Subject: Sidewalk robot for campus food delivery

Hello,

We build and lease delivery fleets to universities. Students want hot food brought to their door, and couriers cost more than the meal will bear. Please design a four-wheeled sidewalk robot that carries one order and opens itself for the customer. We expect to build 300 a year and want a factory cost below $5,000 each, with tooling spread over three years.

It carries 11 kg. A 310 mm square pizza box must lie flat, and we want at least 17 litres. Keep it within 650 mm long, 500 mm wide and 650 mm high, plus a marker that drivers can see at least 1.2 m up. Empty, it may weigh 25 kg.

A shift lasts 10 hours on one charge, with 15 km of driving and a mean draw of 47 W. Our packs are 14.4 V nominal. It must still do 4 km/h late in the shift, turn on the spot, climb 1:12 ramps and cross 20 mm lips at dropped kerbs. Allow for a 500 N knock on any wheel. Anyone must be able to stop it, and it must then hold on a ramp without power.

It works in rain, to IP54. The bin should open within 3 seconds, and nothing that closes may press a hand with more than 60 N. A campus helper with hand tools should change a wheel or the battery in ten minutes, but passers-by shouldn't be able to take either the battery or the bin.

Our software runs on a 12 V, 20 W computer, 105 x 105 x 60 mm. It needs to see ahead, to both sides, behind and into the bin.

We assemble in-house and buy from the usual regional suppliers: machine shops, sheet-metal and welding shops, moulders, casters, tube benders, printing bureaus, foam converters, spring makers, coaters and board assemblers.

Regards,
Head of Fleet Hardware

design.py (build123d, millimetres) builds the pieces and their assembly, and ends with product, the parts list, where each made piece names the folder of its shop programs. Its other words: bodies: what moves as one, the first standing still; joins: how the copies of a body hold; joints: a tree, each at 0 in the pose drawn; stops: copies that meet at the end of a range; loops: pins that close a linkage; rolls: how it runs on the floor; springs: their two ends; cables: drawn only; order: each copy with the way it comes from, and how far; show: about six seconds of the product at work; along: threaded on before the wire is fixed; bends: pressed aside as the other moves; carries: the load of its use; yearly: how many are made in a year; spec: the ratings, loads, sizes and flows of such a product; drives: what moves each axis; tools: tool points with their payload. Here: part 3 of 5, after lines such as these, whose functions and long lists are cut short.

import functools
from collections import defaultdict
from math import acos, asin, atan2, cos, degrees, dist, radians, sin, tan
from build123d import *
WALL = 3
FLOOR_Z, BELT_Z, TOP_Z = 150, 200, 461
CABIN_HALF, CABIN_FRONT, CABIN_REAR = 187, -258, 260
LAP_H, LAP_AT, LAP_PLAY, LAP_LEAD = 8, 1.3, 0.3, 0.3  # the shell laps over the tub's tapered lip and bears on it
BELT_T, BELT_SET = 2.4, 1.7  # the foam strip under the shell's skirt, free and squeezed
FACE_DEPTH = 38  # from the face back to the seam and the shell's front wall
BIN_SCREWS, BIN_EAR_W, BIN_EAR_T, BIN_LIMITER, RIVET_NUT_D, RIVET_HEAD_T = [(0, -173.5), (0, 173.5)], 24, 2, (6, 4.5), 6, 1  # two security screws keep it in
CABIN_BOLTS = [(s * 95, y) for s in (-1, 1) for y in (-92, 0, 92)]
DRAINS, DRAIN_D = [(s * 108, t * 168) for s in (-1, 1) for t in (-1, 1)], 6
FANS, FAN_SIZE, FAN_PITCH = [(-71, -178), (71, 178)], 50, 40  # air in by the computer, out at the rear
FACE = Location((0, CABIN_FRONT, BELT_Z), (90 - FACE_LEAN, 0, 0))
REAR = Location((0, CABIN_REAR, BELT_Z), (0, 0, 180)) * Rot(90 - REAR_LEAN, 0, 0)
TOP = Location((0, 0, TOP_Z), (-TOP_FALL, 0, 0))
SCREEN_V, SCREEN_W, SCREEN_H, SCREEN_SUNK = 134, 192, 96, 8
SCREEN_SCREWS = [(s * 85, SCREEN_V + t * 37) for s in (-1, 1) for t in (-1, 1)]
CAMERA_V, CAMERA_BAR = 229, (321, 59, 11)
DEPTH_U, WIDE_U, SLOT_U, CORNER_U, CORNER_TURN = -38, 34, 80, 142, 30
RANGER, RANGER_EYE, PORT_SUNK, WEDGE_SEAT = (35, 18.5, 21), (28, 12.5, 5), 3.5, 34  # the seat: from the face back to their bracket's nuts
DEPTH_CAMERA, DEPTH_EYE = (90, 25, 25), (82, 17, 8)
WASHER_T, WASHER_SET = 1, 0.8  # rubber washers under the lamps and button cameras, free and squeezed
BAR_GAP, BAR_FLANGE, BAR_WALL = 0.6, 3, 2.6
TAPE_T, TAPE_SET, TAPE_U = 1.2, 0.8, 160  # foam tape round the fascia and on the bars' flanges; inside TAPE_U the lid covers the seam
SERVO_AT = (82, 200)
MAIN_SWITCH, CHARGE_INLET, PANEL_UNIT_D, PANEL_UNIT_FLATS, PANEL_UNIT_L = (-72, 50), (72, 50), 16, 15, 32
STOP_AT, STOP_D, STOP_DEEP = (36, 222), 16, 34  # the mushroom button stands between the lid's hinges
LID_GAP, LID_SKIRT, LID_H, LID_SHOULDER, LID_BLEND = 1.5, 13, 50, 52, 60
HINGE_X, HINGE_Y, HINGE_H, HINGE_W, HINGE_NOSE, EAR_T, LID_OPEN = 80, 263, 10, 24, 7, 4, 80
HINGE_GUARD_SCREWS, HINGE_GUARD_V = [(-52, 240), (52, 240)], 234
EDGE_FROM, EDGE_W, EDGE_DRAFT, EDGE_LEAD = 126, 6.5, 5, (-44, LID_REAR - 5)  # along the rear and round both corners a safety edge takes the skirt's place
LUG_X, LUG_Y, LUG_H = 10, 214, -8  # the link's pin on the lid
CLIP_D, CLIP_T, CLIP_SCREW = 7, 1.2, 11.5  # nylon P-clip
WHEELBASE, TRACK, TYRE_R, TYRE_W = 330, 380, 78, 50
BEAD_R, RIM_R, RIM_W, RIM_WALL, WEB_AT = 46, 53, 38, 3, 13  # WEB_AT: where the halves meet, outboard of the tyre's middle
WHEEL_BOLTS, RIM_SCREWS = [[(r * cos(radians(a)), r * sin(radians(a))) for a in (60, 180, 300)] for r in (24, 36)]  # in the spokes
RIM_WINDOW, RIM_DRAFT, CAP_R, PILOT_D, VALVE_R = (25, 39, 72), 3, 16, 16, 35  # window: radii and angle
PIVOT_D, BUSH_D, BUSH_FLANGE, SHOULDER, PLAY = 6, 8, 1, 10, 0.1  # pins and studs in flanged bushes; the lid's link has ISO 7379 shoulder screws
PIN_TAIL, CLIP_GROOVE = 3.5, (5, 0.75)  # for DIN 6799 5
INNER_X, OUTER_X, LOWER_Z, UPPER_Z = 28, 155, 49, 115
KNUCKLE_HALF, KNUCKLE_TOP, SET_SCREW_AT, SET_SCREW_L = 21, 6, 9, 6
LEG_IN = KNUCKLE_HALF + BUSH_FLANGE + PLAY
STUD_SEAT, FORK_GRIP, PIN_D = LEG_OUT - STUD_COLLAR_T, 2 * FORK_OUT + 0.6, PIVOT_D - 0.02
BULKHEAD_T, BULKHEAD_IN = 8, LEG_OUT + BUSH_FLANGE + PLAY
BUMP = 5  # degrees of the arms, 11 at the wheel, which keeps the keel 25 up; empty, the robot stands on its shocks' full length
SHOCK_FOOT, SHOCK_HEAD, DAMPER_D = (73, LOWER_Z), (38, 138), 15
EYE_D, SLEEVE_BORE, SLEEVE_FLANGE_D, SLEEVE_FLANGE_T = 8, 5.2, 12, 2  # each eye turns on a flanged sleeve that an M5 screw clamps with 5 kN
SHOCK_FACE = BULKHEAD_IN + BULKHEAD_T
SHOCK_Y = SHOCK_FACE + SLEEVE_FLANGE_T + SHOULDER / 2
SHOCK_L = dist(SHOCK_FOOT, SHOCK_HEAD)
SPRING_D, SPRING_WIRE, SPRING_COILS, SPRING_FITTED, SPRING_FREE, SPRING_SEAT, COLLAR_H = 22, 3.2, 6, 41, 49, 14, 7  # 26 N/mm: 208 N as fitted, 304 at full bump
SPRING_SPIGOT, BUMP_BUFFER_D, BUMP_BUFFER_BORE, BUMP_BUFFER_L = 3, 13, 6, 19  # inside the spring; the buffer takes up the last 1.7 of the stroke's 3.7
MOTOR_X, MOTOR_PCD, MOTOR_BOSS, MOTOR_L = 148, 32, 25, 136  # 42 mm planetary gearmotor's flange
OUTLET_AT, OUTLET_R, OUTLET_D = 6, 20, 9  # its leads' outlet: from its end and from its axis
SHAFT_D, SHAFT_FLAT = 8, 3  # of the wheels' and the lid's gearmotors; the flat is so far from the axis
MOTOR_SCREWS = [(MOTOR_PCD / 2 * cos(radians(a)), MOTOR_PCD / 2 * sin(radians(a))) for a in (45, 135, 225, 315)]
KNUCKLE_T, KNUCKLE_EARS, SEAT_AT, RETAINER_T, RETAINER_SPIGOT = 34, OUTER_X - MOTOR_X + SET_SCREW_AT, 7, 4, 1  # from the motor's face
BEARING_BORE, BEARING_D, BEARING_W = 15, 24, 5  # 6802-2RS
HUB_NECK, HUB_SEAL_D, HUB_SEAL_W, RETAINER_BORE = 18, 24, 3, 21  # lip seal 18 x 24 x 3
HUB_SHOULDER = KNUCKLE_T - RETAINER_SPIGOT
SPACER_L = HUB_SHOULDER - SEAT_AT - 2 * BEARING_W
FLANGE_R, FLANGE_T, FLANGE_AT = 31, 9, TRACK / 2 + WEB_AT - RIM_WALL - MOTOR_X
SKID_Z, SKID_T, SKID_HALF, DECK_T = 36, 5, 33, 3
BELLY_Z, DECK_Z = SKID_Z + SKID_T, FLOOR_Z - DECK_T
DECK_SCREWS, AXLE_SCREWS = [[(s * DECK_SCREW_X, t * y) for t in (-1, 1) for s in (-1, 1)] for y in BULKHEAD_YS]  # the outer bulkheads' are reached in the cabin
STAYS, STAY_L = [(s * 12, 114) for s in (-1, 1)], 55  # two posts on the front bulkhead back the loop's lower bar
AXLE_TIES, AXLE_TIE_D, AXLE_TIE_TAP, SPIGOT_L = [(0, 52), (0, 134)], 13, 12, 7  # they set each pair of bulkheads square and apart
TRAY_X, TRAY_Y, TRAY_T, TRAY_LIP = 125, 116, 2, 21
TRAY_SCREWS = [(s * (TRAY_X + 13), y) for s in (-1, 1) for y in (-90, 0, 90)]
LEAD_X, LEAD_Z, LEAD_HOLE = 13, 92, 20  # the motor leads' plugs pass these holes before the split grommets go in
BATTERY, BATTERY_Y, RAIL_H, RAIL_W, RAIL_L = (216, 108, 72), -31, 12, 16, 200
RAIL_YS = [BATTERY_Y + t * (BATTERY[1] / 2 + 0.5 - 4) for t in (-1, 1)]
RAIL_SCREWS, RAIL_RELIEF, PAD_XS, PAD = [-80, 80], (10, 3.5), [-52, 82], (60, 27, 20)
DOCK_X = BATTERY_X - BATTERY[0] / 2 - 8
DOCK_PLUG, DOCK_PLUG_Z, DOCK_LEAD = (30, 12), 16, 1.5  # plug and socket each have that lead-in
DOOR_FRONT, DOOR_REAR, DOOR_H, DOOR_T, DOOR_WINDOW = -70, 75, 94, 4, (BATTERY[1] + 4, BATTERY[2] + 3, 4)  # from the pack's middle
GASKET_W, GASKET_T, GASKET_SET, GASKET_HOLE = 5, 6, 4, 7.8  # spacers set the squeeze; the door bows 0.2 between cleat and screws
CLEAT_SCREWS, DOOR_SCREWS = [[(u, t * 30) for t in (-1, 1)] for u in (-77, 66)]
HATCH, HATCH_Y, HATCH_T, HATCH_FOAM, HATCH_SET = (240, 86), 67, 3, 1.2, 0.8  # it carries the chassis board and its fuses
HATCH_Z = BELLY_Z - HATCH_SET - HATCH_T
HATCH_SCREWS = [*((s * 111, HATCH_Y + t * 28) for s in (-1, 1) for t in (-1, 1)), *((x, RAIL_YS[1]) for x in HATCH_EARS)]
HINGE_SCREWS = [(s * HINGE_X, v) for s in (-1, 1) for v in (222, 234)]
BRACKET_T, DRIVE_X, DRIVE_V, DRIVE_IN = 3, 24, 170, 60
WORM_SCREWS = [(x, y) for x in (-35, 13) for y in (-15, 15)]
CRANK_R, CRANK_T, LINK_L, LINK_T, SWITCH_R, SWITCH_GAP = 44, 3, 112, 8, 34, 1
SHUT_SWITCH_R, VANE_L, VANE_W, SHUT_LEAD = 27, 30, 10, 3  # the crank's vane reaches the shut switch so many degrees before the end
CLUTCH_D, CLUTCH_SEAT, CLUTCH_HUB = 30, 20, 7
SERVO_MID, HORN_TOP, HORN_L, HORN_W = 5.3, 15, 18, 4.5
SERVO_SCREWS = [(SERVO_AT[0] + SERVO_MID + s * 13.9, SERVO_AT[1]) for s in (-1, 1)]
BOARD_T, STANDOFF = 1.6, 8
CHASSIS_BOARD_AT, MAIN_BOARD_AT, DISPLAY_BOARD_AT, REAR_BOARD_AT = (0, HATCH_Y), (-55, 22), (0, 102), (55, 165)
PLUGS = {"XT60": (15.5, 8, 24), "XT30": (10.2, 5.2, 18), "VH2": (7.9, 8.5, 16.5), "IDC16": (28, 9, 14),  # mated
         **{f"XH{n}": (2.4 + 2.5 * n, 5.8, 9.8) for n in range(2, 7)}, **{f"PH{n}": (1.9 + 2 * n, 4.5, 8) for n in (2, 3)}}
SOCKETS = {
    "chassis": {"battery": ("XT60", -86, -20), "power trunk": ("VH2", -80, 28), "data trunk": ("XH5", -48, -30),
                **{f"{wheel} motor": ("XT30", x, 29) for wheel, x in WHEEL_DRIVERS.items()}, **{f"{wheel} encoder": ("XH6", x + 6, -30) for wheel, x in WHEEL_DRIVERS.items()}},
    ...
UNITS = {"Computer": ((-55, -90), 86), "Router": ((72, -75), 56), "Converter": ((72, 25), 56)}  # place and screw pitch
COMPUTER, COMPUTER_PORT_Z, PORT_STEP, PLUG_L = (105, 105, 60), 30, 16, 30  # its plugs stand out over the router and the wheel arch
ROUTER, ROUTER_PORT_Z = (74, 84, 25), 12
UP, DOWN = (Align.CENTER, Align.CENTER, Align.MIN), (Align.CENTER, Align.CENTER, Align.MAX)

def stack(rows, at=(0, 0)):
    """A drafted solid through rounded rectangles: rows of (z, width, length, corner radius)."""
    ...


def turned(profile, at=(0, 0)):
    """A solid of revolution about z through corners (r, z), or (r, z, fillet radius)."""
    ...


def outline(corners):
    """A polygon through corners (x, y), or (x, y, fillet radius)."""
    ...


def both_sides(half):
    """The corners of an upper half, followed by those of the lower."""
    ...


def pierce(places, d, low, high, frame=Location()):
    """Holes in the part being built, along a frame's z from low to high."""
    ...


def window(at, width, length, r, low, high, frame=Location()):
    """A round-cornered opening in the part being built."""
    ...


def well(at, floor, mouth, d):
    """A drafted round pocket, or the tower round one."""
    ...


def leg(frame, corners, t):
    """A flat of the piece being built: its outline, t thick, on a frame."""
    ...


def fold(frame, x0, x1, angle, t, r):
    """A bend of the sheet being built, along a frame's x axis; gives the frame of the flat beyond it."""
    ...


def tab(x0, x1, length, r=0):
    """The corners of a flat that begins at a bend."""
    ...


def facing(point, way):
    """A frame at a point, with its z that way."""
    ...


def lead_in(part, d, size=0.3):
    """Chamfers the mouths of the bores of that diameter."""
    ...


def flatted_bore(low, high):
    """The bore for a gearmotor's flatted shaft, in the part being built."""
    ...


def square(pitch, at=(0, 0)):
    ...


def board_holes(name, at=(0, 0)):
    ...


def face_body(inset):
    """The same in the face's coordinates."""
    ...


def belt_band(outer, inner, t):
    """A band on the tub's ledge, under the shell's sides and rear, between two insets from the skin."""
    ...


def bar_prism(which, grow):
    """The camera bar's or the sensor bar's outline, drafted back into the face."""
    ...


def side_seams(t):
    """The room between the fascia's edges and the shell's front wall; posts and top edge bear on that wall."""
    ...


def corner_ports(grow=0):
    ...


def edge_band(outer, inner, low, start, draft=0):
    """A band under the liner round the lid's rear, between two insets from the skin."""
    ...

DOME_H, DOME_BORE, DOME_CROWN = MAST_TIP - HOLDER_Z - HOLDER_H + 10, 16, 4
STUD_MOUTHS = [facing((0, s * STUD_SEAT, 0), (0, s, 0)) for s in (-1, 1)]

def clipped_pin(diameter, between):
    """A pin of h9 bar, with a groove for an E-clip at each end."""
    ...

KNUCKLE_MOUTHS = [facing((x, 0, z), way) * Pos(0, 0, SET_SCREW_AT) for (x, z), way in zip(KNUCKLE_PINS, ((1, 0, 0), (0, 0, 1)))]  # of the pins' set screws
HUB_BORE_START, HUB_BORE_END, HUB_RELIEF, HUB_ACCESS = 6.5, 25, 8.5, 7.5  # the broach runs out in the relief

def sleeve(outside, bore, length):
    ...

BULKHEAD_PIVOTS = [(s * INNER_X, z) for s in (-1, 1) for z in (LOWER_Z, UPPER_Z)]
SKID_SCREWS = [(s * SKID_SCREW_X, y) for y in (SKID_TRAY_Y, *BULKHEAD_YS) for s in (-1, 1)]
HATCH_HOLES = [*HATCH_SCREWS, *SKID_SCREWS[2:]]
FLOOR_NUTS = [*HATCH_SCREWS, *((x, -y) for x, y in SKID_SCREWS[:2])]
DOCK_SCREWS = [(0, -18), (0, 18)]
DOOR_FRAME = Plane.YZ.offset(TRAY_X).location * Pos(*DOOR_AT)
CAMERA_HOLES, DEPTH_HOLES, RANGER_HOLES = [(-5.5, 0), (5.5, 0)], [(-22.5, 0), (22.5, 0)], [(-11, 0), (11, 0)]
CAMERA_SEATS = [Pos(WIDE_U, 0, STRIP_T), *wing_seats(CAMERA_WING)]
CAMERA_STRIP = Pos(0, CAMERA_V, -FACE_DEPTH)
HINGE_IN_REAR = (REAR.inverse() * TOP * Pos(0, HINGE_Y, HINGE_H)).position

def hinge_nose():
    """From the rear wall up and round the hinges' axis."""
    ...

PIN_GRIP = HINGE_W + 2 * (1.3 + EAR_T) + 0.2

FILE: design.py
def make_hinge_pin():
    return clipped_pin(PIVOT_D, PIN_GRIP)


def make_hinge_guard():  # fills the gap behind the lid; its nose is round the hinges' axis, so the skirt passes it at 2 to 2.5 at every angle
    r, wall, low, half = HINGE_NOSE, -HINGE_IN_REAR.Z, HINGE_GUARD_V - HINGE_IN_REAR.Y, HINGE_X - PIN_GRIP / 2 - PIN_TAIL - 0.6
    with BuildPart() as guard:
        leg(Pos(0, 0, -half), [(low, wall), *hinge_nose(), (low + 14, r, 5), (low, wall + 6)], 2 * half)
        pierce([(0, 0), (-11.5, -1)], 2 * r - 5, -half, half)
        for u, v in HINGE_GUARD_SCREWS:
            pierce([(0, 0)], 2.8, -7.5, 0, facing((v - HINGE_IN_REAR.Y, wall, u), (0, -1, 0)))
    return guard.part


def make_lid_crank():  # gripped by the slip clutch, which gives way when a hand forces the lid
    hub, tip = CLUTCH_D / 2, 8
    flank = acos((hub - tip) / CRANK_R)
    with BuildPart() as crank:
        with BuildSketch():
            add(outline(both_sides([(x + r * cos(flank), r * sin(flank)) for x, r in ((0, hub), (CRANK_R, tip))])))
            Circle(hub)
            with Locations((CRANK_R, 0)):
                Circle(tip)
            with Locations(Rot(0, 0, VANE_TURN) * Pos(VANE_L / 2, 0)):
                RectangleRounded(VANE_L, VANE_W, 1.5)
        extrude(amount=CRANK_T)
        pierce([(0, 0)], CLUTCH_SEAT + 0.2, 0, CRANK_T)
        pierce([(CRANK_R, 0)], 5.1, 0, CRANK_T)
    return crank.part


def make_lid_link():
    with BuildPart() as link:
        with BuildSketch(), Locations((LINK_L / 2, 0)):
            SlotCenterToCenter(LINK_L, 13)
        extrude(amount=LINK_T)
        pierce([(0, 0), (LINK_L, 0)], BUSH_D, 0, LINK_T)
        lead_in(link, BUSH_D)
    return link.part


DRIVE_IN_REAR = Plane((-DRIVE_X, DRIVE_V, -DRIVE_IN), x_dir=(0, 1, 0), z_dir=(1, 0, 0)).location  # the worm gearbox's face
DRIVE = REAR * DRIVE_IN_REAR


def linkage(opened):
    """The crank's and the link's angle, seen along the motor's shaft, with the lid so far open."""
    pin = (DRIVE.inverse() * TOP * Pos(0, HINGE_Y, HINGE_H) * Rot(-opened, 0, 0) * Pos(0, LUG_Y - HINGE_Y, LUG_H - HINGE_H)).position
    far = dist((0, 0), (pin.X, pin.Y))
    crank = atan2(pin.Y, pin.X) + acos((far**2 + CRANK_R**2 - LINK_L**2) / (2 * far * CRANK_R))
    return degrees(crank), degrees(atan2(pin.Y - CRANK_R * sin(crank), pin.X - CRANK_R * cos(crank)))


(CRANK_SHUT, LINK_SHUT), (CRANK_OPEN, _) = linkage(0), linkage(LID_OPEN)
VANE_TURN = SHUT_LEAD - degrees(asin(VANE_W / 2 / SHUT_SWITCH_R)) - CRANK_SHUT
# The vane covers the first switch only in the lid's last 1.5 degrees; the crank's edge reaches the second when the lid is open
END_SWITCHES = [(SHUT_SWITCH_R, 0), (SWITCH_R * cos(radians(CRANK_OPEN - 17)), SWITCH_R * sin(radians(CRANK_OPEN - 17)))]


def make_drive_bracket():  # it lies inside the rear wall and backs both hinges
    t, wide, low, high = BRACKET_T, HINGE_X + 20, DRIVE_V - 44, DRIVE_V + 41
    bend, top = 2 * t - DRIVE_X, HINGE_SCREWS[1][1] + 12
    with BuildPart() as bracket:
        leg(Pos(0, 0, -WALL - t), [(bend, low), (wide, low, 5), (wide, top, 5), (-wide, top, 5), (-wide, high + 5, 5), (bend + 4, high + 5, 2), (bend + 4, high, 2), (bend, high)], t)
        flange = fold(Pos(bend, 0, -WALL - t) * Rot(0, 0, 90), low, high, -90, t, t)
        leg(flange, tab(low, high, DRIVE_IN + 14, 5), t)
        pierce(HINGE_SCREWS, 4.5, -WALL - t, -WALL)
        pierce(HINGE_GUARD_SCREWS, 4, -WALL - t, -WALL)
        pierce([STOP_AT], STOP_D + 12, -WALL - t, -WALL)
        pierce(board_holes("rear", REAR_BOARD_AT), 4.2, -WALL - t, -WALL)
        pierce([(0, 0)], 14, 0, t, DRIVE_IN_REAR)
        pierce(WORM_SCREWS, 4.5, 0, t, DRIVE_IN_REAR)
        pierce(END_SWITCHES, 8, 0, t, DRIVE_IN_REAR)
    return bracket.part


# ================================================================ bought parts
HEADS = {"ISO4762": {2: (3.8, 2), 3: (5.5, 3), 4: (7, 4), 5: (8.5, 5), 6: (10, 6)}, "ISO7380": {3: (5.7, 1.65), 4: (7.6, 2.2), 5: (9.5, 2.75), 6: (10.5, 3.3)}}
NUTS = {"ISO4032 M2": (2, 4, 1.6, 1.6), "ISO10511 M3": (3, 5.5, 2.4, 4), "ISO10511 M4": (4, 7, 3.2, 5), "ISO7040 M5": (5, 8, 4.7, 6.2),
        "ISO4035 M8x1": (8, 13, 4, 4), "ISO4035 M12x1": (12, 18, 6, 6)}


def screw(name):
    """A standard screw by its name, such as ISO4762 M4x12."""
    kind, size = name.split()
    d, length = map(float, size.lstrip("M").split("x"))
    r, tip = d / 2, [(d / 2, 0.12 * d - length), (0.38 * d, -length), (0, -length)]
    if kind == "TAPPING":
        top, side = 0.83 * d, [(0.64 * d, 0.83 * d), (0.95 * d, 0.48 * d), (0.95 * d, 0), (r, 0), (r, 0.8 * d - length), (0.1 * d, -length), (0, -length)]
    elif kind == "ISO10642":
        top, side = 0, [(1.12 * d, 0), (r, -0.62 * d), *tip]
    elif kind == "ISO4026":
        top, side = 0, [(r, 0), *tip]
    else:
        head, top = HEADS[kind][d]
        crown = [(0.45 * head, top), (head / 2, 0.9 * top)] if kind == "ISO4762" else [(0.24 * head, top), (0.45 * head, 0.45 * top, top), (head / 2, 0.15 * top)]
        side = [*crown, (head / 2, 0), (r, 0), *tip]
    with BuildPart() as part:
        add(turned([(0, top), *side]))
        with BuildSketch(Plane.XY.offset(top)):
            RegularPolygon((0.4 if kind == "ISO4762" else 0.25 if kind == "ISO4026" else 0.32) * d, 6, major_radius=False)
        extrude(amount=-0.4 * d, mode=Mode.SUBTRACT)
    return part.part


def hexagon(bore, flats, high, total):
    with BuildPart() as part:
        with BuildSketch():
            RegularPolygon(flats / 2, 6, major_radius=False)
        extrude(amount=high)
        Cylinder(0.46 * flats, total, align=UP)
        pierce([(0, 0)], bore, 0, total)
    return part.part


def clinch_nut(d, shank, body, high):
    return turned([(d / 2, -0.9), (shank / 2, -0.9), (shank / 2, 0), (body / 2, 0), (body / 2, high), (d / 2, high)])


def make_rivet_nut():  # as long as it is when set, without the fold in its neck
    r = RIVET_NUT_D / 2
    return turned([(2.35, RIVET_HEAD_T), (4.5, RIVET_HEAD_T), (4.5, 0), (r, 0), (r, -8.3), (r - 0.4, -8.7), (2, -8.7), (2, -4.2), (2.35, -4.2)])


def shoulder_screw(length):
    with BuildPart() as part:
        add(turned([(0, -9.5), (2, -9.5), (2.5, -9), (2.5, -2.4), (1.93, -2.4), (1.93, 0), (2.99, 0), (2.99, length), (5, length), (5, length + 4.1), (4.6, length + 4.5), (0, length + 4.5)]))
        with BuildSketch(Plane.XY.offset(length + 4.5)):
            RegularPolygon(1.5, 6, major_radius=False)
        extrude(amount=-2.4, mode=Mode.SUBTRACT)
    return part.part


def make_bush():
    bore, r = PIVOT_D / 2 + 0.02, BUSH_D / 2
    return turned([(bore, -7), (r - 0.3, -7), (r, -6.5), (r, 0), (6, 0), (6, BUSH_FLANGE), (bore, BUSH_FLANGE)])


def make_bearing_inner():
    return sleeve(17.9, BEARING_BORE, BEARING_W)


def make_bearing_outer():
    return sleeve(BEARING_D, 18, BEARING_W)


def make_hub_seal():  # its lip points to the weather
    r, lip, w = HUB_SEAL_D / 2, HUB_NECK / 2 - 0.15, HUB_SEAL_W
    return turned([(lip + 0.8, 0), (r, 0), (r, w), (r - 1, w), (r - 1, 1), (lip + 1.3, 1), (lip + 0.7, w - 0.2), (lip, w - 0.5)])


def make_hub_plug():  # its shank is 0.5 larger than the bore, and the outer rim's dome keeps it from leaving
    r = (HUB_RELIEF + 0.5) / 2
    return turned([(0, 1.5), (r + 1.5, 1.5), (r + 1.5, 0), (r, 0), (r, -6), (r - 0.7, -7), (r - 1.5, -7), (r - 1.5, 0), (0, 0)])


def make_circlip():
    with BuildPart() as ring:
        with BuildSketch():
            with Locations((0, 0.4)):
                Circle(8.95)
            with Locations((0, -7.6)):
                RectangleRounded(10, 4.6, 1.5)
            Circle(7.15, mode=Mode.SUBTRACT)
            with Locations((0, -8)):
                Rectangle(3.3, 8, mode=Mode.SUBTRACT)
            with Locations((-3.3, -8.2), (3.3, -8.2)):
                Circle(0.85, mode=Mode.SUBTRACT)
        extrude(amount=1)
    return ring.part


def make_e_clip():
    with BuildPart() as clip:
        with BuildSketch():
            Circle(5.5)
            Circle(2.5, mode=Mode.SUBTRACT)
            Polygon((0, -1.9), (6, -2.6), (6, 2.6), (0, 1.9), align=None, mode=Mode.SUBTRACT)
        extrude(amount=0.7)
    return clip.part

def make_tyre():
    w, bead = TYRE_W / 2, RIM_W / 2
    with BuildPart() as tyre:
        add(turned(both_sides([(TYRE_R, 9, 40), (TYRE_R - 3, w - 1, 7), (RIM_R + 7, w + 0.4, 8), (RIM_R + 0.5, bead + 2), (RIM_R + 0.5, bead), (BEAD_R, bead, 1.2), (BEAD_R, bead - 5), (RIM_R + 2, bead - 5), (RIM_R + 8, w - 5), (TYRE_R - 6, w - 6, 6)])))
        for z in (-7, 0, 7):
            add(turned([(TYRE_R - 1.6, z - 0.8), (TYRE_R + 1, z - 1), (TYRE_R + 1, z + 1), (TYRE_R - 1.6, z + 0.8)]), mode=Mode.SUBTRACT)
        with Locations(*[Rot(0, 0, a) * Pos(TYRE_R - 0.5, 0, s * 17.5) * Rot(0, -s * 17, 0) * Rot(s * 35, 0, 0) for a in range(0, 360, 12) for s in (-1, 1)]):
            Box(6, 1.8, 17, mode=Mode.SUBTRACT)
    return tyre.part


def make_inner_tube():
    def section(inset):
        return turned(both_sides([(BEAD_R + 0.2 + inset, RIM_W / 2 - 5.1 - inset, 3), (RIM_R + 2, RIM_W / 2 - 5.1 - inset), (RIM_R + 8, TYRE_W / 2 - 5.1 - inset), (TYRE_R - 6.1 - inset, TYRE_W / 2 - 6.1 - inset, 6)]))

    with BuildPart() as tube:
        add(section(0))
        with Locations((VALVE_R, 0, 0)):  # the bent valve
            Sphere(3.6)
            Cylinder(3.4, BEAD_R + 1 - VALVE_R, rotation=(0, 90, 0), align=UP)
            Cylinder(3.2, TYRE_W / 2 - 1, align=UP)
        add(section(1.2), mode=Mode.SUBTRACT)
    return tube.part


def make_wheel_gearbox():
    with BuildPart() as box:
        add(turned([(0, -41.5), (20.6, -41.5), (21, -41), (21, -0.4), (20.6, 0), (MOTOR_BOSS / 2, 0), (MOTOR_BOSS / 2, 2.5), (4.05, 2.5), (4.05, -8), (0, -8)]))
        pierce(MOTOR_SCREWS, 4, -8, 0)
    return box.part


def make_wheel_motor():  # the can, and the brake and the encoder under a cap that an O-ring seals; the leads are potted in its outlet
    with BuildPart() as motor:
        add(turned([(0, -41.5), (20.9, -41.5), (20.9, -112, 1.2), (18.8, -112), (18.8, -MOTOR_L, 1), (0, -MOTOR_L)]))
        with Locations(facing((0, 0, OUTLET_AT - MOTOR_L), (0, 1, 0))):
            Cylinder(OUTLET_D / 2, OUTLET_R, align=UP)
    return motor.part


def flatted_shaft(low, high, flat):
    with BuildPart() as shaft:
        add(turned([(0, low), (3.99, low), (3.99, high - 0.4), (3.6, high), (0, high)]))
        with Locations((0, SHAFT_FLAT + SHAFT_D / 2, high)):
            Box(SHAFT_D, SHAFT_D, flat, align=DOWN, mode=Mode.SUBTRACT)
    return shaft.part


def shock_stroke(angle):
    """How much shorter the shock is with the arm raised so far."""
    reach = SHOCK_FOOT[0] - INNER_X
    return SHOCK_L - dist((INNER_X + reach * cos(radians(angle)), LOWER_Z + reach * sin(radians(angle))), SHOCK_HEAD)


SHOCK_MOUTH = 38  # from the lower eye to the cylinder


def shock_eye(z):
    with Locations((0, 0, z)):
        Cylinder(6.2, 6, rotation=(90, 0, 0))
        Cylinder(4.9, SHOULDER - 2 * PLAY, rotation=(90, 0, 0))
        Cylinder(EYE_D / 2 + 0.01, SHOULDER, rotation=(90, 0, 0), mode=Mode.SUBTRACT)


def make_damper_body():
    z, top, r = SHOCK_MOUTH, SHOCK_L, DAMPER_D / 2
    with BuildPart() as body:
        add(turned([(2.03, z), (r - 0.5, z), (r, z + 0.5), (r, top - 26), (6, top - 24.5), (6, top - 10), (2.9, top - 7), (2.9, top - 4), (0, top - 4), (0, top - 14), (4.5, top - 14), (4.5, z + 5), (2.03, z + 5)]))
        shock_eye(top)
    return body.part


def make_damper_rod():  # eye, spring seat, the shoulder that ends the stroke, rod and piston
    seat, shoulder, piston = SPRING_SEAT, SHOCK_MOUTH - shock_stroke(BUMP), SHOCK_MOUTH + 5
    spigot, neck = seat + SPRING_SPIGOT, BUMP_BUFFER_BORE / 2
    with BuildPart() as rod:
        add(turned([(0, 4), (2.9, 4), (2.9, 7), (4.5, 9), (SPRING_D / 2, seat - 1.5), (SPRING_D / 2, seat), (7.2, seat), (7.2, spigot), (neck, spigot), (neck, shoulder), (2, shoulder), (2, piston), (4.46, piston), (4.46, piston + 5), (0, piston + 5)]))
        shock_eye(0)
    return rod.part


def make_damper_buffer():  # it stops the wheel before the knuckle reaches the tub
    return sleeve(BUMP_BUFFER_D, BUMP_BUFFER_BORE, BUMP_BUFFER_L)


def grommet(hole, wall):  # a blind one's skin is pierced and closes round the leads; it is drawn open
    r = hole / 2
    return turned([(r - 2, 2), (r + 2, 2, 1), (r + 2, 0), (r, 0), (r, -wall), (r + 1.2, -wall), (r + 1.2, -wall - 0.6), (r - 0.2, -wall - 2), (r - 2, -wall - 2)])


def make_cable_clip():
    r, end = CLIP_D / 2 + CLIP_T, CLIP_SCREW + 5
    with BuildPart() as clip:
        with BuildSketch(Plane.XZ):
            Rectangle(end, 2 * CLIP_T, align=Align.MIN)
            with Locations((0, r)):
                Circle(r)
                Circle(CLIP_D / 2, mode=Mode.SUBTRACT)
        extrude(amount=5, both=True)
        pierce([(CLIP_SCREW, 0)], 4.4, 0, 2 * CLIP_T)
    return clip.part


def case(size, r, holes=(), d=3, deep=6):
    """A unit's round-cornered case, with tapped holes in its underside."""
    with BuildPart() as part:
        add(stack([(0, *size[:2], r), (size[2], *size[:2], r)]))
        if holes:
            pierce(holes, d, 0, deep)
    return part.part


def make_battery():
    end, (width, high) = BATTERY[0] / 2, DOCK_PLUG
    with BuildPart() as pack:
        Box(*BATTERY, align=UP)
        fillet(pack.edges(), 3)
        with Locations((-end, 0, DOCK_PLUG_Z)):
            Box(20, width + 0.4, high + 0.4, mode=Mode.SUBTRACT)  # keyed socket
        chamfer(pack.faces().sort_by(Axis.X)[0].inner_wires()[0].edges(), DOCK_LEAD)
        with BuildSketch(Plane.XZ):  # the handle: four fingers hook up behind its lip
            add(outline([(end, 26), (end, 48), (end - 5, 48, 2), (end - 5, 66, 3), (end - 25, 66, 6), (end - 25, 26, 12)]))
        extrude(amount=40, both=True, mode=Mode.SUBTRACT)
    return pack.part


def make_battery_dock():
    with BuildPart() as dock:
        add(case((16, 50, 42), 3, DOCK_SCREWS, 4, 8))
        with Locations((12, 0, RAIL_H + DOCK_PLUG_Z)):
            Box(10, *DOCK_PLUG)
        chamfer(dock.faces().sort_by(Axis.X)[-1].edges(), DOCK_LEAD)
    return dock.part


def finned(name, size, fins):
    with BuildPart() as unit:
        add(case(size, 4, square(UNITS[name][1])))
        with Locations((0, 0, size[2])), GridLocations(7, 0, size[0] // 7 - 1, 1):
            Box(4.5, size[1], fins, align=DOWN, mode=Mode.SUBTRACT)
    return unit.part


def moulded_plugs(sockets):
    """A lead's plug in each socket of the unit being built; they pull out, and are drawn as one piece with it"""
    with Locations(*sockets):
        Box(14, 8, PLUG_L - 6, align=UP)
        Cylinder(3, PLUG_L, align=UP)


def computer_socket(side, k):
    return Plane((side * COMPUTER[0] / 2, PORT_STEP * (k - 2.5), COMPUTER_PORT_Z), x_dir=(0, 1, 0), z_dir=(side, 0, 0)).location


def router_socket(k):
    return Plane.XZ.offset(ROUTER[1] / 2).location * Pos(20 * k, ROUTER_PORT_Z)


def make_computer():
    spare = (-1, 3)
    with BuildPart() as unit:
        add(finned("Computer", COMPUTER, 24))
        moulded_plugs([computer_socket(side, k) for side in (-1, 1) for k in range(6) if (side, k) != spare])
        window((0, 0), 13, 7, 0.5, -4, 0, computer_socket(*spare))
    return unit.part


def make_router():
    with BuildPart() as unit:
        add(case(ROUTER, 4, square(UNITS["Router"][1])))
        moulded_plugs([router_socket(0), router_socket(1)])
        window((0, 0), 14, 11, 0.5, -4, 0, router_socket(-1))
    return unit.part


def make_converter():
    return finned("Converter", (74, 74, 30), 10)


def make_rubber_mount():
    return turned([(2, 0), (7.5, 0), (7.5, 15), (2, 15), (2, 9), (0, 9), (0, 6), (2, 6)])


def make_fan():
    with BuildPart() as fan:
        add(case((FAN_SIZE, FAN_SIZE, 10), 4, square(FAN_PITCH), 4.3, 10))
        pierce([(0, 0)], 47, 0, 10)
        Cylinder(12.5, 9.5, align=UP)
        with Locations((0, 0, 1)), PolarLocations(18, 3):
            Box(13, 2.5, 2)
        with Locations(*[Rot(0, 0, k * 360 / 7) * Pos(17, 0, 6) * Rot(35, 0, 0) for k in range(7)]):
            Box(11, 10, 0.8)
    return fan.part


def make_speaker():
    with BuildPart() as speaker:
        add(case((FAN_SIZE, FAN_SIZE, 2), 4, square(FAN_PITCH), 4.3, 2))
        add(turned([(0, 2), (23, 2), (19.5, 8), (12.5, 8), (12.5, 14), (0, 14)]))
        add(turned([(0, 0), (22, 0), (7, 6), (0, 4)]), mode=Mode.SUBTRACT)
    return speaker.part


def make_led_panel():
    holes, deep = [(u, v - SCREEN_V) for u, v in SCREEN_SCREWS], FACE_DEPTH - SCREEN_SUNK - 5.5
    with BuildPart() as panel:
        with Locations((0, 0, 10)):
            Box(SCREEN_W, SCREEN_H, deep - 10, align=UP)
        with Locations(*holes):
            Cylinder(4.5, 10, align=UP)
        pierce(holes, 3, 0, 8)
        with Locations((0, 0, deep)), GridLocations(0, 3, 1, 31):
            Box(SCREEN_W - 2, 0.8, 1.2, mode=Mode.SUBTRACT)  # louvres between the rows of LEDs
    return panel.part


def make_depth_camera():
    with BuildPart() as camera:
        add(case(DEPTH_CAMERA, 12, DEPTH_HOLES, 3, 5))
        for u, d in ((-34, 10), (-14, 12), (17, 10), (34, 8)):
            pierce([(u, 0)], d, 24, 25)
    return camera.part


def make_wide_camera():
    with BuildPart() as camera:
        add(case((20, 20, 14), 2, CAMERA_HOLES, 2, 5))
        add(turned([(0, 14), (7, 14), (7, 27), (8.5, 28), (8.5, 36, 0.6), (6, 36), (5.5, 35), (3, 35.8), (0, 36)]))
    return camera.part


def lens_sealant(k):
    """The sealant that is run in between a wide camera's lens and its port in the bar: the middle one, the right, the left."""
    seat = CAMERA_STRIP * CAMERA_SEATS[k]
    with BuildPart() as bead:
        add((corner_ports()[k - 1] & face_body(1)) - face_body(7) if k else well((WIDE_U, CAMERA_V), -5, -7, 18.95))
        pierce([(0, 0)], 17, 0, 60, seat)
    return bead.part


def make_fascia_tape():  # down one side, along the foot and up the other side
    belt = FACE.inverse() * Pos(0, 0, BELT_Z)
    with BuildPart() as tape:
        add([*side_seams(TAPE_T), belt * Pos(0, CABIN_FRONT) * Box(390, 120, 2 * TAPE_T, mode=Mode.PRIVATE)])
        split(bisect_by=Plane.XY.offset(-FACE_DEPTH))
        split(bisect_by=Plane(belt))
        add(face_body(0.2), mode=Mode.INTERSECT)
        add(face_body(WALL - 0.3), mode=Mode.SUBTRACT)
    return tape.part


def make_belt_seal():
    return belt_band(0.05, LAP_AT + LAP_PLAY - 0.05, BELT_T)


def bar_tape(which):
    with BuildPart() as tape:
        add(face_body(WALL + TAPE_SET - TAPE_T) & bar_prism(which, BAR_FLANGE))
        add(face_body(WALL + TAPE_SET), mode=Mode.SUBTRACT)
        add(bar_prism(which, BAR_FLANGE - 2.5), mode=Mode.SUBTRACT)
    return tape.part


def make_button_camera():  # M12 x 1 barrel
    return turned([(0, -18), (6, -18), (6, 0), (9, 0), (8.5, 3.5, 1), (5.5, 3.5), (5, 2.8), (2.5, 3.8), (0, 4)])


def make_rangefinder():
    with BuildPart() as ranger:
        add(case(RANGER, 6, RANGER_HOLES, 2, 5))
        pierce([(-7.5, 0), (7.5, 0)], 12, 20.6, 21)
    return ranger.part


def make_lamp_body():  # M12 x 1 stud
    return turned([(0, -10), (6, -10), (6, 0), (14, 0), (14, 9, 1.5), (9.5, 9), (8, 6), (0, 6)])


def make_lamp_lens():
    return turned([(0, 6), (7.9, 6), (7.9, 11.5, 5), (0, 11.5)])


def make_stop_switch():  # collar, threaded body, contact block and its tags
    with BuildPart() as body:
        add(turned([(0, -10), (STOP_D / 2, -10), (STOP_D / 2, 0), (10, 0), (10, 5, 1), (0, 5)]))
        Cylinder(STOP_D / 2 - 0.6, STOP_DEEP - 6, align=DOWN)
        Box(7, 7, STOP_DEEP, align=DOWN)
    return body.part


def make_stop_head():
    return turned([(0, 5), (6, 5), (6, 13), (15, 13, 1), (15, 24, 4), (7, 27, 12), (0, 27)])


def make_safety_edge():  # its hollow and its contact strips are left out
    return edge_band(0, EDGE_W, LID_GAP, EDGE_FROM + 0.5)


def panel_barrel():
    """A unit's threaded barrel with its two flats, and the plug on its contacts, in the part being built."""
    r = PANEL_UNIT_D / 2
    add(turned([(0, -PANEL_UNIT_L), (5, -PANEL_UNIT_L), (5, -22), (r - 1, -22), (r - 1, -12), (r, -12), (r, 0), (0, 0)]))
    Box(PANEL_UNIT_FLATS, 2 * PANEL_UNIT_D, PANEL_UNIT_L, align=DOWN, mode=Mode.INTERSECT)


def make_main_switch():  # its key is out; the cylinder is drawn as one with the body
    with BuildPart() as switch:
        panel_barrel()
        add(turned([(0, 0), (10.5, 0), (9.5, 3), (0, 3)]))
        window((0, 0), 2, 7.5, 0.5, -6, 3)
    return switch.part


def make_charge_inlet():  # drawn as one with its fluted cap
    with BuildPart() as inlet:
        panel_barrel()
        add(turned([(0, 0), (11, 0), (11, 2), (10, 2), (10, 11, 1.5), (0, 11)]))
        with Locations((0, 0, 3)), PolarLocations(10.6, 12):
            Cylinder(1.2, 8, align=UP, mode=Mode.SUBTRACT)
    return inlet.part


def make_drain_valve():  # its flat stem leaves the hole open, and its umbrella lies on the outside
    r = DRAIN_D / 2
    with BuildPart() as valve:
        add(turned([(0, 0), (r, 0), (r, WALL), (r + 0.8, WALL), (r - 1, WALL + 1.5), (0, WALL + 1.5)]))
        Box(2, 2 * DRAIN_D, 2 * DRAIN_D, mode=Mode.INTERSECT)
        add(turned([(0, 0), (DRAIN_D, 0), (DRAIN_D, -0.4), (r, -1), (0, -1)]))
    return valve.part


def make_bumper_stay():
    with BuildPart() as stay:
        with BuildSketch():
            RegularPolygon(4, 6, major_radius=False)
        extrude(amount=STAY_L)
        Cylinder(2.5, BULKHEAD_T, align=DOWN)
        pierce([(0, 0)], 5, STAY_L - 10, STAY_L)
    return stay.part


def make_beacon():
    with BuildPart() as lamp:
        Cylinder(7.5, 18, align=UP)
        Box(7, 7, DOME_H - 14, align=UP)
        with Locations(*[(0, 0, z) for z in range(26, 75, 16)]):
            Box(9, 5, 5)
            Box(5, 9, 5)
    return lamp.part


def make_satellite_antenna():
    return turned([(0, 0), (30, 0), (29, 20, 8), (0, 20)])


def make_mobile_antenna():
    return case((14, 80, 22), 4)


def make_worm_gearbox():
    with BuildPart() as box:
        add(stack([(-33, 58, 40, 3), (0, 58, 40, 3)], (-11, 0)))
        Cylinder(6.5, 1, align=UP)
        pierce([(0, 0)], 8.1, -33, 1)
        pierce(WORM_SCREWS, 4, -6, 0)
    return box.part


def make_worm_motor():
    with BuildPart() as motor:
        add(Location((-40, 0, -16.5), (0, -90, 0)) * turned([(0, 0), (15.75, 0), (15.75, 52, 1.5), (6.3, 52), (6.3, 54.4), (0, 54.4)]))
        with Locations((-95, -10.4, -16.5), (-95, 10.4, -16.5)):
            Box(8, 0.5, 2.8)
    return motor.part


def make_clutch_hub():  # z = 0 is the face of its lining
    with BuildPart() as hub:
        Cylinder(CLUTCH_D / 2, CLUTCH_HUB, align=DOWN)
        Cylinder(CLUTCH_SEAT / 2, CRANK_T + 10, align=UP)
        flatted_bore(-CLUTCH_HUB, CRANK_T + 10)
        pierce([(0, -CLUTCH_HUB / 2)], 4, -CLUTCH_D / 2, 0, Plane.XZ.location)
    return hub.part


def make_clutch_nut():  # with the second lining and the disc springs
    with BuildPart() as nut:
        add(hexagon(CLUTCH_SEAT, 25, 10, 10))
        add(sleeve(CLUTCH_D, CLUTCH_SEAT, 4))
    return nut.part


def make_servo_case():
    with BuildPart() as servo:
        add(stack([(-15.9, 22.8, 12.2, 0.6), (6.8, 22.8, 12.2, 0.6)], (SERVO_MID, 0)))
        add(stack([(0, 32.3, 12.2, 1), (2.5, 32.3, 12.2, 1)], (SERVO_MID, 0)))
        Cylinder(5.8, 10.8, align=UP)
        pierce([(0, 0)], 4.9, 6.8, 10.8)
        pierce([(u - SERVO_AT[0], 0) for u, _ in SERVO_SCREWS], 2.3, 0, 2.5)
    return servo.part


def make_servo_output():  # with its horn and the horn's screw
    with BuildPart() as output:
        add(turned([(0, 6.8), (2.4, 6.8), (2.4, 11.3), (3.6, 11.3), (3.6, HORN_TOP), (1.8, HORN_TOP), (1.8, HORN_TOP + 1), (0, HORN_TOP + 1)]))
        add(stack([(z, HORN_W, HORN_L, 1.5) for z in (HORN_TOP - 1.5, HORN_TOP)], (0, HORN_L / 2)))
    return output.part


def connector(kind):
    """A board's soldered, keyed header and the lead's plug, which pulls out of it, as one piece"""
    width, depth, high = PLUGS[kind]
    with BuildPart() as pair:
        Box(width, depth, 0.7 * high, align=UP)
        Box(width - 1.6, depth - 1.6, high, align=UP)
        with Locations((0, depth / 2 - 0.5, 0)):
            Box(2.5, 1, 0.9 * high, align=UP)  # key
    return pair.part


# ================================================================ where each copy goes, and in which order
# Screws into metal take medium threadlocker in the chassis and a dry locking patch in the cabin: no liquid one touches PC-ABS or ABS
PLACES, BODIES, JOINS = defaultdict(list), defaultdict(list, frame=[]), []
JOINTS, LOOPS, STOPS, SPRINGS, DRIVES, WHEELS = [], [], [], [], [], []
PLUGGED = {}  # where each lead leaves its plug
FLIP = Rot(180, 0, 0)


def point(frame, *at):
    return [round(v, 3) for v in (frame * Pos(*at) if at else frame).position]


def way(frame, direction=(0, 0, 1)):
    return [round(v, 6) for v in (frame * Pos(*direction)).position - frame.position]


def on(frame, places, z=0, flip=False):
    """Frames at places on a frame; flipped, their z points the other way."""
    return [frame * Pos(x, y, z) * (FLIP if flip else Location()) for x, y in places]


def put(piece, at, body="frame"):
    PLACES[piece].append(at)
    BODIES[body].append(copy := f"{piece}-{len(PLACES[piece])}")
    return copy


def bring(steps, copies, frame, travel, direction=(0, 0, 1)):
    steps.append({"put": copies, "from": way(frame, direction), "travel": travel})
    return copies


def fit(steps, piece, frames, travel=25, direction=(0, 0, 1), body="frame", join=None):
    """Copies of a piece, each brought in along its own frame's direction and, if so, joined: (copy, how)."""
    copies = []
    for frame in frames if isinstance(frames, list) else [frames]:
        copy = put(piece, frame, body)
        if copies and steps[-1]["from"] == way(frame, direction):
            steps[-1]["put"].append(copy)
        else:
            bring(steps, [copy], frame, travel, direction)
        copies.append(copy)
        if join:
            JOINS.append([copy, *join])
    return copies if isinstance(frames, list) else copies[0]


def fit_group(steps, name, inner, frame, travel, direction=(0, 0, 1)):
    steps.append({"group": name, "steps": inner})
    bring(steps, [f"@{name}"], frame, travel, direction)


def fit_clips(steps, pin, between, body):
    fit(steps, "E-clip", [pin * turn * Pos(0, 0, between / 2) for turn in (Location(), FLIP)], 15, (-1, 0, 0), body)


def fit_limiters(steps, size, mouths, moulding):
    """A screw through the cabin's wall clamps on a metal sleeve that is as long as the wall is thick; its large washer only keeps the plastic there."""
    fit(steps, f"Limiter {size}", [mouth * Pos(0, 0, -WALL) for mouth in mouths], 10, join=(moulding, "press"))


def hinge(name, carrier, moves, frame, **more):
    JOINTS.append({"name": name, "type": "hinge", "on": carrier, "moves": moves, "at": point(frame), "axis": way(frame), **more})


def corner(side, end):
    """A corner's name and its frame, whose x points out along the axle."""
    return f"{'front' if end < 0 else 'rear'} {'left' if side > 0 else 'right'}", Location((0, end * WHEELBASE / 2, 0), (0, 0, 90 - 90 * side))


def motor_face(frame):
    return frame * Location((MOTOR_X, 0, TYRE_R), (0, 90, 0))


def corner_steps(side, end):
    """Hub, knuckle, gearmotor and both arms."""
    name, frame = corner(side, end)
    face, wheel, knuckle, spindle, steps = motor_face(frame), f"{name} wheel", f"{name} knuckle", [], []
    hub = fit(spindle, "Wheel hub", face, body=wheel)
    fit(spindle, "Hub plug", face * Pos(0, 0, FLANGE_AT + 5), 12, body=wheel, join=(hub, "press"))
    sealed = []
    retainer = fit(sealed, "Bearing retainer", face * Pos(0, 0, KNUCKLE_T), body=knuckle)
    fit(sealed, "Hub seal", face * Pos(0, 0, KNUCKLE_T + RETAINER_T - HUB_SEAL_W), 10, body=knuckle, join=(retainer, "press"))
    fit_group(spindle, f"{retainer} with seal", sealed, face, 40, (0, 0, -1))
    for z in (HUB_SHOULDER - BEARING_W, SEAT_AT):
        rings = bring(spindle, [put("Bearing inner ring", face * Pos(0, 0, z), wheel), put("Bearing outer ring", face * Pos(0, 0, z), knuckle)], face, 40, (0, 0, -1))
        JOINS.append([rings[0], hub, "press"])
        if z > SEAT_AT:
            fit(spindle, "Bearing spacer", face * Pos(0, 0, z - SPACER_L), 40, (0, 0, -1), knuckle)
    fit(spindle, "Circlip", face * Pos(0, 0, SEAT_AT - 1), 20, (0, 0, -1), wheel)
    fit(steps, "Knuckle", face, body=knuckle)
    fit_group(steps, f"{name} spindle", spindle, face, 40)
    gearbox, _, shaft = bring(steps, [put("Wheel gearbox", face, knuckle), put("Wheel motor", face * Rot(0, 0, -90), knuckle), put("Wheel motor shaft", face, wheel)], face, 30, (0, 0, -1))
    fit(steps, "Cap screw M4x45", on(face, MOTOR_SCREWS, KNUCKLE_T + RETAINER_T), 70, body=knuckle)
    for level, z in (("lower", LOWER_Z), ("upper", UPPER_Z)):
        bushed, body = [], f"{name} {level} arm"
        copy = fit(bushed, f"{level.title()} arm", frame * Pos(INNER_X, 0, z), body=body)
        fit(bushed, "Bush", [frame * facing((OUTER_X, s * LEG_IN, z), (0, -s, 0)) for s in (-1, 1)], 12, body=body, join=(copy, "press"))
        fit(bushed, "Pivot stud", [frame * Pos(INNER_X, 0, z) * mouth for mouth in STUD_MOUTHS], 15, body=body, join=(copy, "press"))
        fit_group(steps, f"{body} with bushes", bushed, frame, 30, (0, 0, 1 if z > TYRE_R else -1))
        pin = frame * Plane((OUTER_X, 0, z), x_dir=(0, 0, TYRE_R - z), z_dir=(0, side * end, 0)).location
        fit(steps, "Knuckle pin", pin, 75, body=knuckle)
        fit_clips(steps, pin, FORK_GRIP, knuckle)
    fit(steps, "Set screw M4x6", [face * mouth * Pos(0, 0, PIN_D / 2 + SET_SCREW_L - SET_SCREW_AT) for mouth in KNUCKLE_MOUTHS], 12, body=knuckle)

    def pivot(x, z):
        return frame * facing((x, 0, z), (0, -1, 0))

    # The road and the weight move these three as one parallelogram; the shock's spring holds them and its stroke ends them
    hinge(f"{name} suspension", "frame", f"{name} lower arm", pivot(INNER_X, LOWER_Z), range=[0, BUMP], holds_by="load")
    hinge(f"{name} knuckle", f"{name} lower arm", knuckle, pivot(OUTER_X, LOWER_Z), range=[-BUMP, 0], holds_by="load")
    hinge(f"{name} upper arm", "frame", f"{name} upper arm", pivot(INNER_X, UPPER_Z), range=[0, BUMP], holds_by="load")
    LOOPS.append({"between": [f"{name} upper arm", knuckle], "at": point(pivot(OUTER_X, UPPER_Z)), "axis": [0, 1, 0]})
    hinge(wheel, knuckle, wheel, facing(point(face, 0, 0, (SEAT_AT + HUB_SHOULDER) / 2), (1, 0, 0)))
    # 0.36 N m an ampere; the peak is at the bridge's limit of 13 A. A laden turn on the spot on dry concrete takes 3.4 to 3.8 N m
    DRIVES.append({"joint": wheel, "by": [gearbox, shaft], "rated": 2, "peak": 4.7, "speed": 1080, "brake": True})
    return steps


def fit_shock(steps, side, end):
    name, frame = corner(side, end)
    out, body, rod, built = side * end, f"{name} damper", f"{name} damper rod", []
    axis = frame * Location((SHOCK_FOOT[0], out * SHOCK_Y, LOWER_Z), (0, degrees(atan2(SHOCK_HEAD[0] - SHOCK_FOOT[0], SHOCK_HEAD[1] - LOWER_Z)), 0))
    damper = [put("Damper body", axis, body), put("Damper rod", axis, rod)]
    buffer = put("Damper buffer", axis * Pos(0, 0, SPRING_SEAT + SPRING_SPIGOT), rod)
    bring(built, [*damper, buffer], axis, 10)
    spring = fit(built, "Shock spring", axis * Pos(0, 0, SPRING_SEAT), 95)  # listed with the frame; it rides between rod and collar
    fit(built, "Spring collar", axis * Pos(0, 0, SPRING_SEAT + SPRING_FITTED), 40, body=body)
    head, foot = (frame * facing((x, out * SHOCK_FACE, z), (0, out, 0)) for x, z in (SHOCK_HEAD, SHOCK_FOOT))
    eyes = (head, "frame"), (foot, f"{name} lower arm")
    for seat, carrier in eyes:
        fit(built, "Shock sleeve", seat, 25, (0, 0, -1), carrier)
    fit_group(steps, f"{name} shock", built, head, 40)
    for seat, carrier in eyes:
        fit(steps, "Washer M5", seat * Pos(0, 0, SLEEVE_FLANGE_T + SHOULDER), body=carrier)
        fit(steps, "Cap screw M5x25", seat * Pos(0, 0, SLEEVE_FLANGE_T + SHOULDER + 1), 35, body=carrier)
    hinge(body, "frame", body, head * Pos(0, 0, SLEEVE_FLANGE_T + SHOULDER / 2))
    JOINTS.append({"name": rod, "type": "slide", "on": body, "moves": rod, "at": point(axis, 0, 0, SHOCK_MOUTH), "axis": way(axis)})
    LOOPS.append({"between": [rod, f"{name} lower arm"], "at": point(axis), "axis": [0, 1, 0]})
    STOPS.extend({"joint": f"{name} suspension", "at": at, "between": damper} for at in (0, BUMP))
    SPRINGS.append({"copy": spring, "from": [rod, point(axis, 0, 0, SPRING_SEAT)], "to": [body, point(axis, 0, 0, SPRING_SEAT + SPRING_FITTED)]})


def axle_steps(end):
    """One bulkhead takes the two ties and each corner's studs; the other slides onto studs and spigots. The shocks come last, but for the front axle's bumper stays.
    On the robot, the outer bulkhead alone comes off to free the arms and all inner bushes."""
    steps, middle = [], Pos(0, end * WHEELBASE / 2)
    for s in (-1, 1):
        bushed, wall = [], middle * Rot(0, 0, 90 + 90 * s) * Plane.XZ.offset(BULKHEAD_IN).location
        copy = fit(bushed, "Bulkhead", wall)
        fit(bushed, "Bush", on(wall, BULKHEAD_PIVOTS, flip=True), 12, join=(copy, "press"))
        fit_group(steps, f"{copy} with bushes", bushed, wall, 40)
        if s < 0:
            fit(steps, "Axle tie", on(wall, AXLE_TIES, -BULKHEAD_IN, True))
        fit(steps, "Large washer M5", on(wall, AXLE_TIES, BULKHEAD_T))
        fit(steps, "Button screw M5x12", on(wall, AXLE_TIES, BULKHEAD_T + 2))
        if s < 0:
            for side in (-1, 1):
                fit_group(steps, f"{corner(side, end)[0]} corner", corner_steps(side, end), wall, 100, (0, 0, -1))
    for side in (-1, 1):
        fit_shock(steps, side, end)
    if end < 0:
        fit(steps, "Bumper stay", on(middle * Plane.XZ.offset(SHOCK_FACE).location, STAYS))
    return steps


def fit_wheel(steps, side, end):
    """Three screws with lock nuts hold the rim's halves together, so a wheel goes on and comes off pumped up, by three bolts into the hub."""
    name, frame = corner(side, end)
    web, wheel, built = motor_face(frame) * Pos(0, 0, FLANGE_AT + RIM_WALL), f"{name} wheel", []
    fit(built, "Inner rim", web, body=wheel)
    tyre, _ = bring(built, [put("Tyre", web * Pos(0, 0, -WEB_AT), wheel), put("Inner tube", web * Pos(0, 0, -WEB_AT), wheel)], web, 60)
    fit(built, "Outer rim", web, 30, body=wheel)
    fit(built, "Button screw M4x12", on(web, RIM_SCREWS, RIM_WALL), body=wheel)
    fit(built, "Lock nut M4", on(web, RIM_SCREWS, -RIM_WALL, True), 45, body=wheel)
    fit_group(steps, f"{wheel} with tyre", built, web, 70)
    fit(steps, "Washer M6", on(web, WHEEL_BOLTS, RIM_WALL), body=wheel)
    fit(steps, "Button screw M6x16", on(web, WHEEL_BOLTS, RIM_WALL + 1.6), 35, body=wheel)
    WHEELS.append([wheel, tyre])


def chassis_steps():
    steps, belly, deck = [], Pos(0, 0, BELLY_Z), Pos(0, 0, DECK_Z)
    tray = (fit(steps, "Chassis tray", belly), "press")
    nuts = [*on(belly, FLOOR_NUTS, TRAY_T), *on(deck, TRAY_SCREWS, -TRAY_T, True), *on(DOOR_FRAME, [*DOOR_SCREWS, *CLEAT_SCREWS], -TRAY_T, True)]
    fit(steps, "Clinch nut M4", nuts, 10, join=tray)
    fit(steps, "Cleat spacer", on(DOOR_FRAME, CLEAT_SCREWS))
    fit(steps, "Door cleat", DOOR_FRAME * Pos(0, 0, GASKET_SET + DOOR_T))
    fit(steps, "Button screw M4x16", on(DOOR_FRAME, CLEAT_SCREWS, GASKET_SET + 2 * DOOR_T))
    fit(steps, "Motor grommet", [facing((s * LEAD_X, end * TRAY_Y, LEAD_Z), (0, end, 0)) for end in (-1, 1) for s in (-1, 1)], 10)
    fit(steps, "Battery rail", [belly * Location((0, y, TRAY_T), (0, 0, turn)) for y, turn in zip(RAIL_YS, (180, 0))], 120)
    fit(steps, "Tapping screw 3.5x9.5", on(belly, [(x, y) for x in RAIL_SCREWS for y in RAIL_YS], flip=True))
    fit(steps, "Battery dock", belly * Pos(DOCK_X, BATTERY_Y, TRAY_T), 120)
    fit(steps, "Button screw M4x8", on(belly * Pos(DOCK_X, BATTERY_Y), DOCK_SCREWS, flip=True))
    nutted = []
    copy = fit(nutted, "Deck", deck)
    fit(nutted, "Clinch nut M6", on(deck, CABIN_BOLTS, flip=True), 10, join=(copy, "press"))
    fit(nutted, "Battery pad", [deck * Location((x, BATTERY_Y + PAD[2] / 2, 0), (90, 0, 0)) for x in PAD_XS], 10, (0, -1, 0), join=(copy, "glue"))
    fit_group(steps, "deck with nuts", nutted, deck, 40)
    fit(steps, "Sunk screw M4x8", on(deck, TRAY_SCREWS, DECK_T))
    for end in (-1, 1):
        fit_group(steps, "front axle" if end < 0 else "rear axle", axle_steps(end), belly, 130, (0, end, 0))
        fit(steps, "Sunk screw M4x12", on(deck, [p for p in DECK_SCREWS if p[1] * end > 0], DECK_T))
    keel, hatch, built = Location((0, 0, SKID_Z), (0, 0, 180)), Pos(0, 0, HATCH_Z), []
    fit(steps, "Bumper", keel, 160, (0, 1, 0))
    fit(steps, "Sunk screw M4x10", on(keel, SKID_SCREWS[:2], flip=True))
    fit(steps, "Sunk screw M4x12", on(keel, SKID_SCREWS[2:], flip=True))
    copy = fit(built, "Belly hatch", hatch)
    fit(built, "Clinch standoff", on(hatch, board_holes("chassis", CHASSIS_BOARD_AT)), 12, (0, 0, -1), join=(copy, "press"))
    fit(built, "Hatch gasket", hatch * Pos(0, 0, HATCH_T), join=(copy, "glue"))
    fit(built, "Washer M4", on(hatch, HATCH_HOLES, HATCH_T))
    fit(built, "Drain valve", hatch * Pos(*CHASSIS_BOARD_AT), 10, (0, 0, -1))
    fit_board(built, "chassis", hatch * Pos(*CHASSIS_BOARD_AT, STANDOFF))
    fit_group(steps, "hatch with chassis board", built, hatch, 35, (0, 0, -1))
    fit(steps, "Sunk screw M4x8", on(hatch, HATCH_SCREWS, flip=True))
    fit(steps, "Sunk screw M4x12", on(hatch, SKID_SCREWS[2:], flip=True))
    for end in (-1, 1):
        for side in (-1, 1):
            fit_wheel(steps, side, end)
    return steps


def fit_board(steps, name, frame, travel=25):
    built = []
    copy = fit(built, f"{name.title()} board", frame)
    for socket, (kind, x, y) in SOCKETS[name].items():
        fit(built, f"Connector {kind}", frame * Pos(x, y, BOARD_T), 10, join=(copy, "solder"))
        PLUGGED[name, socket] = frame * Pos(x, y, BOARD_T + PLUGS[kind][2])
    fit_group(steps, f"{name} board with connectors", built, frame, travel)
    fit(steps, "Button screw M3x6", on(frame, board_holes(name), BOARD_T), 12)

def fit_through(steps, pieces, frame, wall, body="frame"):
    """A lamp or camera whose M12 barrel passes a wall, with its rubber washer and its nut."""
    fit(steps, "Sealing washer", frame, 45, body=body)
    bring(steps, [put(piece, frame * Pos(0, 0, WASHER_SET), body) for piece in pieces], frame, 45)
    fit(steps, "Thin nut M12", frame * Pos(0, 0, -wall) * FLIP, body=body)
